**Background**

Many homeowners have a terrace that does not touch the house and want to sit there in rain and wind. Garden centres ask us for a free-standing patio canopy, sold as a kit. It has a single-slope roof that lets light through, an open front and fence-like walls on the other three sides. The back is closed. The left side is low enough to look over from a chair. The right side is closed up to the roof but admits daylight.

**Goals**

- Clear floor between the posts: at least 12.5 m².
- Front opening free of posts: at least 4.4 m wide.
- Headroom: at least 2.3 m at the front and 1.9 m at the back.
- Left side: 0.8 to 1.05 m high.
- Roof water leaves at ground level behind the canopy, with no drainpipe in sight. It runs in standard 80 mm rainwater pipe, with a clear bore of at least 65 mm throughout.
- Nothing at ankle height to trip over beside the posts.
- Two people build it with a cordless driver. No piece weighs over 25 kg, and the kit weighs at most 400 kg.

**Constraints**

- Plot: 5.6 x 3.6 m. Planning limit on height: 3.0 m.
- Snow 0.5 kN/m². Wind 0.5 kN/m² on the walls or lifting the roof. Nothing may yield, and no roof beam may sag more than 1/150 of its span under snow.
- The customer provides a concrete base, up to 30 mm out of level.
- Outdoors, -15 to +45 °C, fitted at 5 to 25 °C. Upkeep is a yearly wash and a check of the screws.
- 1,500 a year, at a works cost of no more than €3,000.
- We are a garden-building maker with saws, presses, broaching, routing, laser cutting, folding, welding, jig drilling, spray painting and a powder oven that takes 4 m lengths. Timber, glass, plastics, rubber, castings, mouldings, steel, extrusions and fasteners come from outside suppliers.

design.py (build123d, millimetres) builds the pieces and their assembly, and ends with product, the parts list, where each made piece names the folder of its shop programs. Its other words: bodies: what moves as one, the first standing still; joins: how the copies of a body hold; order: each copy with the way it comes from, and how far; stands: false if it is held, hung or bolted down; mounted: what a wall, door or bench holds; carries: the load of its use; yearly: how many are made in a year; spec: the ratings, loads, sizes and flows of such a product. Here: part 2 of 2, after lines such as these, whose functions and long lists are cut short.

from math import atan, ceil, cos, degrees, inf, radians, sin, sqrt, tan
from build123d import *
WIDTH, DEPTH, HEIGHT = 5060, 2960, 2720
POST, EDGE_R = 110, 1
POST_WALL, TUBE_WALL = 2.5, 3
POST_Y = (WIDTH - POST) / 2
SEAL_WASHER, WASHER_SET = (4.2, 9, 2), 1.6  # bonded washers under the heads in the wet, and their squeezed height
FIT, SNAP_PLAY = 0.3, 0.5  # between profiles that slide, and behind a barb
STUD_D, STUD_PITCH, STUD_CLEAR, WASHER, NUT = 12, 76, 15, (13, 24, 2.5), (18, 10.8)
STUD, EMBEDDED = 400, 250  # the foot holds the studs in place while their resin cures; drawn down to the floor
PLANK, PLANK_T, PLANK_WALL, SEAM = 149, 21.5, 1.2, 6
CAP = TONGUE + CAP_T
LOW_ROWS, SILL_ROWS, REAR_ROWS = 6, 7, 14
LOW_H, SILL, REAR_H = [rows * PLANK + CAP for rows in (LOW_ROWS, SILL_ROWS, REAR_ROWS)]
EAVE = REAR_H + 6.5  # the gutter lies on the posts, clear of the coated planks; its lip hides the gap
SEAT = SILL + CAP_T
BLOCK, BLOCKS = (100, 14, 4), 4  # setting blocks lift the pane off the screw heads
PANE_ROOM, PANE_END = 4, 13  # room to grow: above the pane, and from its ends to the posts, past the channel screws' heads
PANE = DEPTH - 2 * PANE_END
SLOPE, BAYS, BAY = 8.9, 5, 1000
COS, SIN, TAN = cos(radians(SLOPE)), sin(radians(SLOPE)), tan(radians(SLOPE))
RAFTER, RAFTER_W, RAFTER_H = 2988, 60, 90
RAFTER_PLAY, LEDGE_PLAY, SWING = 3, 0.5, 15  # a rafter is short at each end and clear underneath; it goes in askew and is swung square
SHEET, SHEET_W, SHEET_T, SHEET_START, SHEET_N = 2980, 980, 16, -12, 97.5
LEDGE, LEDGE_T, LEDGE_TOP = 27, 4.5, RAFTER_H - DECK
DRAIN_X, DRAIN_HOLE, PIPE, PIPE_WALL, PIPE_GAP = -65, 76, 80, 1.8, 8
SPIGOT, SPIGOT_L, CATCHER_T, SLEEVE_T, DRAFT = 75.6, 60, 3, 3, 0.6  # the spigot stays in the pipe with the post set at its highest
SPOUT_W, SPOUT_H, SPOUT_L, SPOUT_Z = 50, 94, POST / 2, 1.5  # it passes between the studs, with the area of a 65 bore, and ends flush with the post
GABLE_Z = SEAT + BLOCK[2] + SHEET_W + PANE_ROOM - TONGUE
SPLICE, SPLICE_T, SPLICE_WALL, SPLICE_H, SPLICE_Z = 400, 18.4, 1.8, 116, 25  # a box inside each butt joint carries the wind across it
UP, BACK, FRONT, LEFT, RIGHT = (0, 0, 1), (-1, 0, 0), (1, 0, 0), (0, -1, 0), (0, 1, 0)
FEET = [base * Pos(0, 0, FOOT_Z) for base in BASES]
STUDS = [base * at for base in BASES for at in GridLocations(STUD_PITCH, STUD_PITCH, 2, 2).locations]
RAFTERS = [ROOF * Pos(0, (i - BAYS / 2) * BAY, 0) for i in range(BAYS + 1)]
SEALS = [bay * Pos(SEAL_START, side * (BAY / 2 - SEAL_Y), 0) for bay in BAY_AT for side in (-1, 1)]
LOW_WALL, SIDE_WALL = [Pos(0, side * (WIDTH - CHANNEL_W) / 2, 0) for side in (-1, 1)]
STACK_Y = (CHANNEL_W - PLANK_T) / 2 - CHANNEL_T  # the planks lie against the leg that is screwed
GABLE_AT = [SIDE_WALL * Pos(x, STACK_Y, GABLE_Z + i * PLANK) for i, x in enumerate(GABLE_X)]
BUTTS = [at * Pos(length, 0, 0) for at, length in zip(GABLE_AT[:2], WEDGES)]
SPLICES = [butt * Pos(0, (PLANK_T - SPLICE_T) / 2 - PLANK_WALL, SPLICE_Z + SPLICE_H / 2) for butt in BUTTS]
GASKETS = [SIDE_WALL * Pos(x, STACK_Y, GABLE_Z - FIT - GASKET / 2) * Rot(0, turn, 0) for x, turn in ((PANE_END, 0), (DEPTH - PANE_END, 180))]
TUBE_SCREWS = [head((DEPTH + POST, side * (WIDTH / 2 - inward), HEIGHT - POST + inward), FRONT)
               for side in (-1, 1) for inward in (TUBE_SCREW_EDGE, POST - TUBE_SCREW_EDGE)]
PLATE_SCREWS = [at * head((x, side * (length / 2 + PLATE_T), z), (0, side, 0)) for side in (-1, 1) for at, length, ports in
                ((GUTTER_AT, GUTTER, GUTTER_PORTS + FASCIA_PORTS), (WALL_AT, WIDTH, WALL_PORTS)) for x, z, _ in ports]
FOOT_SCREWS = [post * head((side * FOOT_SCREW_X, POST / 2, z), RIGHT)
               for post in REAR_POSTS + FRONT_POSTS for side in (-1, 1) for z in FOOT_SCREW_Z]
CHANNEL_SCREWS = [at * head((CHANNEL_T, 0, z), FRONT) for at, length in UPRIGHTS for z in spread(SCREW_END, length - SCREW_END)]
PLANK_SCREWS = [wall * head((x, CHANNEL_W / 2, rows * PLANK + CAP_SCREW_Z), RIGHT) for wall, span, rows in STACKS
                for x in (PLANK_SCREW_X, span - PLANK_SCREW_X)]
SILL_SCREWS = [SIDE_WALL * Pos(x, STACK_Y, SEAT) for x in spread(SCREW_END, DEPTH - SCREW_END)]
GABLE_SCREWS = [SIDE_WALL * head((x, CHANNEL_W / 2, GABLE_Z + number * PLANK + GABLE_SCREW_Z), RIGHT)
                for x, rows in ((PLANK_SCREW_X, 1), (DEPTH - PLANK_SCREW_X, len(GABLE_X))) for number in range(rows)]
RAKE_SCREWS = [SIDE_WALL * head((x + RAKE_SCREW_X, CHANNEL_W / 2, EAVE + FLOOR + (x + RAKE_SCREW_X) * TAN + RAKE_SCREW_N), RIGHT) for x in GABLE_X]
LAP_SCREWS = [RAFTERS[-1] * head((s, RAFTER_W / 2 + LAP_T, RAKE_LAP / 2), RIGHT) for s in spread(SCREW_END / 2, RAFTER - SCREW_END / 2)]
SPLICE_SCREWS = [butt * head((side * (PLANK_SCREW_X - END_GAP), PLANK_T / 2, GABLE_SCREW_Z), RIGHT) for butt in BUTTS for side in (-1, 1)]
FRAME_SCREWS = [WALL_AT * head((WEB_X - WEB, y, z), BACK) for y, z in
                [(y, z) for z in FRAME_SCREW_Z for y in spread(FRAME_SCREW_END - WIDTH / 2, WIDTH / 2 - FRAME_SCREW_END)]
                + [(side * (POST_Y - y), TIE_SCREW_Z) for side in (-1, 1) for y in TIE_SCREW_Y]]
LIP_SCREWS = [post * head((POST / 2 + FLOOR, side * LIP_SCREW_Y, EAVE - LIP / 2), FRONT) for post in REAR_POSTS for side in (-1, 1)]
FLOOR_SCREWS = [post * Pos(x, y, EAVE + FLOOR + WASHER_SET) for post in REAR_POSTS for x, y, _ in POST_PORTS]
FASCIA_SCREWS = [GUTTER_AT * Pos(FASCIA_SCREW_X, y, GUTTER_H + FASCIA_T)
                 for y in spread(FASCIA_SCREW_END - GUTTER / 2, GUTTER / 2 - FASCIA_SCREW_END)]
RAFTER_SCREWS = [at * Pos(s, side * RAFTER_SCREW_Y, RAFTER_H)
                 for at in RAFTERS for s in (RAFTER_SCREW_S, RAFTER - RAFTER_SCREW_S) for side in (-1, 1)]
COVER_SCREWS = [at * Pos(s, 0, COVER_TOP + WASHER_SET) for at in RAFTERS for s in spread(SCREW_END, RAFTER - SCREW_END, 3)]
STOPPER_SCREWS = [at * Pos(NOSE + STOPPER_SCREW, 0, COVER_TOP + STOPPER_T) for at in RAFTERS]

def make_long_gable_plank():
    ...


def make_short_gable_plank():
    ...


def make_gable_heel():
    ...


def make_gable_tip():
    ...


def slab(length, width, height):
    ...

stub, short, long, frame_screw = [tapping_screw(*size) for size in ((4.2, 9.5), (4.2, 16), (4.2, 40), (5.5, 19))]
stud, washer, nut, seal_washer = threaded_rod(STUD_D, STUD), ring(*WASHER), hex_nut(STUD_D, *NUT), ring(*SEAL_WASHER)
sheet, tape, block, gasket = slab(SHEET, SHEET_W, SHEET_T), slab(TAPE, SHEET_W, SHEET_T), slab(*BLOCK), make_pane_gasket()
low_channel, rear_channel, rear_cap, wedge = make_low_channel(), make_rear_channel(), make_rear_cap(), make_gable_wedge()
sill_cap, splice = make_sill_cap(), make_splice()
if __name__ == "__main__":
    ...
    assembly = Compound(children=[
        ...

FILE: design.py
        *[SIDE_WALL * Pos(DEPTH / 2, STACK_Y, SILL) * Rot(0, turn, 0) * Pos(0, 0, -CAP) * sill_cap for turn in (0, 180)],  # Sill cap

        *[SIDE_WALL * Pos((i + 0.5) * DEPTH / BLOCKS - BLOCK[0] / 2, STACK_Y, SEAT) * block for i in range(BLOCKS)],  # Setting block
        SIDE_WALL * Pos(PANE_END, STACK_Y, SEAT + BLOCK[2]) * slab(PANE, SHEET_T, SHEET_W),  # Side pane
        *[at * gasket for at in GASKETS],  # Pane gasket
        GABLE_AT[0] * make_gable_heel(),  # Gable heel
        BUTTS[0] * make_long_gable_plank(),  # Long gable plank
        *[at * wedge for at in GABLE_AT[1:3]],  # Gable wedge
        BUTTS[1] * make_short_gable_plank(),  # Short gable plank
        GABLE_AT[3] * make_gable_tip(),  # Gable tip
        *[at * splice for at in SPLICES],  # Splice
        *[at * Pos(0, 0, -WASHER_SET) * seal_washer for at in FLOOR_SCREWS + COVER_SCREWS],  # Sealing washer
        *[at * short for at in FOOT_SCREWS + TUBE_SCREWS],  # Post screw
        *[at * stub for at in CHANNEL_SCREWS],  # Channel screw
        *[at * short for at in PLANK_SCREWS],  # Plank screw
        *[at * short for at in SILL_SCREWS],  # Sill screw
        *[at * short for at in GABLE_SCREWS],  # Gable screw
        *[at * short for at in RAKE_SCREWS],  # Rake screw
        *[at * stub for at in LAP_SCREWS],  # Lap screw
        *[at * short for at in SPLICE_SCREWS],  # Splice screw
        *[at * frame_screw for at in FRAME_SCREWS],  # Frame screw
        *[at * short for at in LIP_SCREWS + FLOOR_SCREWS],  # Gutter screw
        *[at * stub for at in FASCIA_SCREWS],  # Fascia screw
        *[at * short for at in RAFTER_SCREWS],  # Rafter screw
        *[at * long for at in COVER_SCREWS],  # Cover screw
        *[at * short for at in STOPPER_SCREWS],  # Stopper screw
        *[at * short for at in PLATE_SCREWS],  # Plate screw
    ])


def named(piece, *numbers):
    """Copies of a piece: one, or from the first number to the last."""
    return [f"{piece}-{i}" for i in range(numbers[0], numbers[-1] + 1)]

def put(copies, way=UP, travel=100):
    return {"put": copies, "from": way, "travel": travel}


def drive(piece, places, low=-inf, high=inf):
    """One step for the screws between two heights that go in the same way."""
    ways = {}
    for i, place in enumerate(places, 1):
        if low < place.position.Z < high:
            ways.setdefault(tuple(round(c, 5) for c in place.z_axis.direction), []).append(f"{piece}-{i}")
    return [put(copies, way, 45) for way, copies in ways.items()]


def made(names, material, finish, **flags):
    return {name: {"folder": name.lower().replace(" ", "_"), "material": material, "finish": finish, **flags} for name in names.split(", ")}


# The four full-width profiles are too long for the powder oven and are sprayed to match
PAINT, OPAL = "#50555a paint", "#eef0f0 plastic"  # graphite grey powder coat and opal sheets
UPHILL, DOWNHILL, SQUARE, UNDER = (COS, 0, SIN), (-COS, 0, -SIN), (-SIN, 0, COS), (SIN, 0, -COS)

BEAMS = [*named("Rafter", 1, BAYS), "Right rafter-1"]
COVERS = ["Left cover strip-1", *named("Cover strip", 1, BAYS - 1), "Right cover strip-1"]
WALLS = [  # each stack from the floor up
    [*named("Side plank", 1, LOW_ROWS - 1), "Top side plank-1", "Low cap-1"],
    [*named("Side plank", LOW_ROWS, LOW_ROWS + SILL_ROWS - 2), "Sill plank-1", "Sill cap-1"],
    [*named("Rear plank", 1, REAR_ROWS - 1), "Top rear plank-1", "Rear cap-1"],
    [*named("Rear plank", REAR_ROWS, 2 * REAR_ROWS - 2), "Top rear plank-2", "Rear cap-2"]]


def with_seals(group, bar_copy, i, first, way):
    """The bar on the roof's line i, with the seals for the bays beside it."""
    return {"group": group, "steps": [put([bar_copy]), put(named("Glazing seal", first + max(2 * i, 1), first + min(2 * i + 1, len(SEALS))), way, 10)]}


def swung_in(i):
    """Rafter i is lowered askew between the ledges, and swung square about a corner of its low end."""
    corner = (RAFTERS[i] * Pos(RAFTER_PLAY, -RAFTER_W / 2, 0)).position
    return {"put": [f"@rafter {i + 1}"], "turn": {"at": tuple(corner), "axis": UNDER, "angle": SWING},
            "path": [tuple(Vector(UPHILL) * (LEDGE + RAFTER_PLAY)), tuple(Vector(SQUARE) * 150)]}


def spliced(i, low_piece, high_piece):
    return {"group": f"gable row {i}", "steps": [put([low_piece]), put([f"Splice-{i}"], FRONT, SPLICE), put([high_piece], FRONT, SPLICE),
                                                 put(named("Splice screw", 2 * i - 1, 2 * i), RIGHT, 45)]}


product = {
    "name": "Free-standing aluminium veranda with plank walls",
    "yearly": 1500,
    "pieces": {
        **made("Foot, Drain foot, Left front post, Right front post, Left rear post, Middle rear post, Right rear post, Cross tube, Wall profile, Gutter, "
               "Fascia, Rafter, Right rafter, Cover strip, Left cover strip, Right cover strip, Stopper, Trim, Low channel, "
               "Short side channel, Tall side channel, Rear channel, Sloping channel, Side plank, Top side plank, Sill plank, "
               "Rear plank, Top rear plank, Long gable plank, Short gable plank, Gable heel, Gable wedge, Gable tip, Low cap, "
               "Rear cap, Sill cap, Splice", "aluminium 6063-T6", PAINT),
        **made("Drip profile, Head profile", "aluminium 6063-T6", PAINT, flexible=True),
        **made("Gutter end plate, Wall end plate", "aluminium 5052-H32", PAINT),
        **made("Glazing seal, Flap, Pane gasket", "rubber EPDM", "black rubber"),
        **made("Leaf catcher, Downpipe, Drain sleeve", "PVC", "grey plastic"),
        "Roof sheet": {"bought": "multiwall polycarbonate sheet 16 x 980 x 2980, X-braced, opal, UV skin", "material": "PC", "finish": OPAL, "grams": 7300},
        "Side pane": {"bought": f"multiwall polycarbonate sheet 16 x 980 x {PANE}, X-braced, opal, UV skin, ends taped", "material": "PC", "finish": OPAL, "grams": 7200},
        "Dust tape": {"bought": "closed self-adhesive tape for multiwall sheet", "material": "PET", "finish": "grey plastic", "grams": 4},
        "Vent tape": {"bought": "perforated self-adhesive tape for multiwall sheet", "material": "PET", "finish": "grey plastic", "grams": 4},
        "Setting block": {"bought": "self-adhesive glazing block 100 x 14 x 4", "material": "rubber EPDM", "finish": "black rubber", "grams": 7},
        "Sealing washer": {"bought": "bonded sealing washer 4.2 x 9 x 2, EPDM with a stainless back", "material": "rubber EPDM", "finish": "black rubber", "grams": 0.4},
        "Stud": {"bought": f"resin anchor with its rod, M12 x {STUD + EMBEDDED}, A4-80", "material": "stainless steel 316", "finish": "stainless steel",
                 "grams": 470, "threads": [{"male": True, "d": STUD_D, "pitch": 1.75, "from": [0, 0, 0], "to": [0, 0, -STUD]}]},
        **{name: {"bought": size, "material": "stainless steel 316", "finish": "stainless steel"}  # grade A4-80
           for name, size in (("Washer", "ISO7089 M12"), ("Nut", "ISO4032 M12"))},
        **{f"{use} screw": {"bought": f"TAPPING {size}", "material": "stainless steel 304", "finish": "stainless steel"}
           for size, uses in (("5.5x19", "Frame"), ("4.2x40", "Cover"), ("4.2x9.5", "Channel Fascia Lap"),
                              ("4.2x16", "Post Plank Sill Gable Rake Splice Gutter Rafter Stopper Plate")) for use in uses.split()},
    },
    "bodies": {"frame": []},
    "joins": [
        *[[upper, lower, "rests"] for wall in WALLS for lower, upper in zip(wall[:-2], wall[1:])],  # tongue in groove
        ["Gable heel-1", "Long gable plank-1", "glue"], ["Gable wedge-1", "Short gable plank-1", "glue"],  # sealant in the butts
        ["Flap-1", "Wall profile-1", "snap"],
        *[[strip, beam, "snap"] for strip, beam in zip(COVERS, BEAMS)],
        *[[f"Glazing seal-{i}", BEAMS[i // 2], "snap"] for i in range(1, len(SEALS) + 1)],
        *[[f"Glazing seal-{len(SEALS) + i}", COVERS[i // 2], "snap"] for i in range(1, len(SEALS) + 1)],
        *[[trim, "Gutter-1", "snap"] for trim in named("Trim", 1, BAYS)],
        *[[trim, "Wall profile-1", "snap"] for trim in named("Trim", BAYS + 1, 2 * BAYS)],
        *[[f"{piece}-{i}", f"Roof sheet-{i}", how] for i in range(1, BAYS + 1)
          for piece, how in (("Dust tape", "glue"), ("Vent tape", "glue"), ("Drip profile", "clamp"), ("Head profile", "clamp"))],
        *[[block, "Sill cap-2", "glue"] for block in named("Setting block", 1, BLOCKS)],
        *[["Side pane-1", block, "rests"] for block in named("Setting block", 1, BLOCKS)],  # it is captive, with room to grow upward
        *[[gasket, "Side pane-1", "clamp"] for gasket in named("Pane gasket", 1, 2)],
        *[[sealed, "Gutter-1", "glue"] for sealed in ("Leaf catcher-1", "Gutter end plate-1", "Gutter end plate-2")],  # sealant
        ["Wall profile-1", "Cross tube-1", "glue"],  # sealant along the top seam; the screws carry the load
        ["Downpipe-1", "Drain sleeve-1", "glue"],  # solvent cement
    ],
    "order": [
        *[put(named(piece, 1, len(STUDS)), UP, STUD) for piece in ("Stud", "Nut", "Washer")],
        put(["Drain sleeve-1"], UP, STUD), put(["Drain foot-1", *named("Foot", 1, len(FEET) - 1)], UP, STUD),
        *[put(named(piece, len(STUDS) + 1, 2 * len(STUDS))) for piece in ("Washer", "Nut")], put(["Downpipe-1"], UP, STUD),
        put([f"{place} post-1" for place in ("Left rear", "Middle rear", "Right rear", "Left front", "Right front")], UP, EAVE),
        put([*named("Low channel", 1, 2), "Short side channel-1", "Tall side channel-1", *named("Rear channel", 1, 4)], UP, HEIGHT),
        *drive("Channel screw", CHANNEL_SCREWS), put(["Cross tube-1"], UP, 120), *drive("Post screw", FOOT_SCREWS + TUBE_SCREWS),
        *[put([wall[i] for wall in WALLS if i < len(wall)], UP, HEIGHT) for i in range(REAR_ROWS + 1)], *drive("Plank screw", PLANK_SCREWS),
        put(["Sill cap-2"], UP, HEIGHT), *drive("Sill screw", SILL_SCREWS),
        put(named("Setting block", 1, BLOCKS)),
        {"group": "pane", "steps": [put(["Side pane-1"]), put(["Pane gasket-1"], BACK), put(["Pane gasket-2"], FRONT)]}, put(["@pane"], UP, HEIGHT),
        spliced(1, "Gable heel-1", "Long gable plank-1"), spliced(2, "Gable wedge-1", "Short gable plank-1"),
        *[step for i, copy in enumerate(("@gable row 1", "@gable row 2", "Gable wedge-2", "Gable tip-1")) for step in (
            put([copy], UP, 700), *drive("Gable screw", GABLE_SCREWS, GABLE_Z + i * PLANK, GABLE_Z + (i + 1) * PLANK))],
        put(["Sloping channel-1"]), *drive("Rake screw", RAKE_SCREWS),
        {"put": ["Wall profile-1"], "path": [[-POST_WALL - FIT, 0, 0], [0, 0, 150]]}, *drive("Frame screw", FRAME_SCREWS),
        put(["Gutter-1"]), put(named("Sealing washer", 1, len(FLOOR_SCREWS))),
        *drive("Gutter screw", LIP_SCREWS + FLOOR_SCREWS), put(["Leaf catcher-1"], UP, 150),
        put(["Fascia-1"], UP, 150), *drive("Fascia screw", FASCIA_SCREWS),
        *[step for i in reversed(range(BAYS + 1)) for step in (
            with_seals(f"rafter {i + 1}", BEAMS[i], i, 0, SQUARE), swung_in(i) if i else put(["@rafter 1"], LEFT))],
        *drive("Rafter screw", RAFTER_SCREWS), *drive("Lap screw", LAP_SCREWS),
        put(named("Trim", 1, BAYS), UPHILL, 30), put(named("Trim", BAYS + 1, 2 * BAYS), DOWNHILL, 30),
        *[step for i in range(1, BAYS + 1) for step in (
            {"group": f"sheet {i}", "steps": [put([f"Roof sheet-{i}"]), put([f"Vent tape-{i}"], DOWNHILL), put([f"Dust tape-{i}"], UPHILL),
                                              put([f"Drip profile-{i}"], DOWNHILL), put([f"Head profile-{i}"], UPHILL)]},
            put([f"@sheet {i}"], SQUARE))],
        *[step for i, strip in enumerate(COVERS) for step in (
            with_seals(f"cover {i + 1}", strip, i, len(SEALS), UNDER), put([f"@cover {i + 1}"], SQUARE))],
        put(named("Sealing washer", len(FLOOR_SCREWS) + 1, len(FLOOR_SCREWS + COVER_SCREWS)), SQUARE),
        *drive("Cover screw", COVER_SCREWS), put(named("Stopper", 1, BAYS + 1), SQUARE), *drive("Stopper screw", STOPPER_SCREWS),
        put(["Flap-1"], BACK, 20),
        put(["Gutter end plate-1", "Wall end plate-1"], LEFT), put(["Gutter end plate-2", "Wall end plate-2"], RIGHT),
        *drive("Plate screw", PLATE_SCREWS),
    ],
    "stands": False,
    "mounted": [*named("Stud", 1, len(STUDS)), "Drain sleeve-1"],  # the sleeve is bedded on the base
    "carries": [  # 0.5 kN on each square metre: of snow, or of wind under the roof, on the back or on the right side
        {"on": named("Roof sheet", 1, BAYS), "newtons": 7500}, {"on": named("Roof sheet", 1, BAYS), "newtons": 7500, "way": SQUARE},
        {"on": [*WALLS[2], *WALLS[3]], "newtons": 5000, "way": FRONT},
        {"on": [*WALLS[1], "Side pane-1", "Long gable plank-1", "Gable wedge-1"], "newtons": 3500, "way": LEFT}],
    "spec": {"size": [None, WIDTH, HEIGHT],
             "flows": [{"of": "water", "bar": 0, "in": [DRAIN_X, -POST_Y, EAVE - SPIGOT_L / 2], "out": [-POST, -POST_Y, SPOUT_H / 2], "bore": 65}]},
}
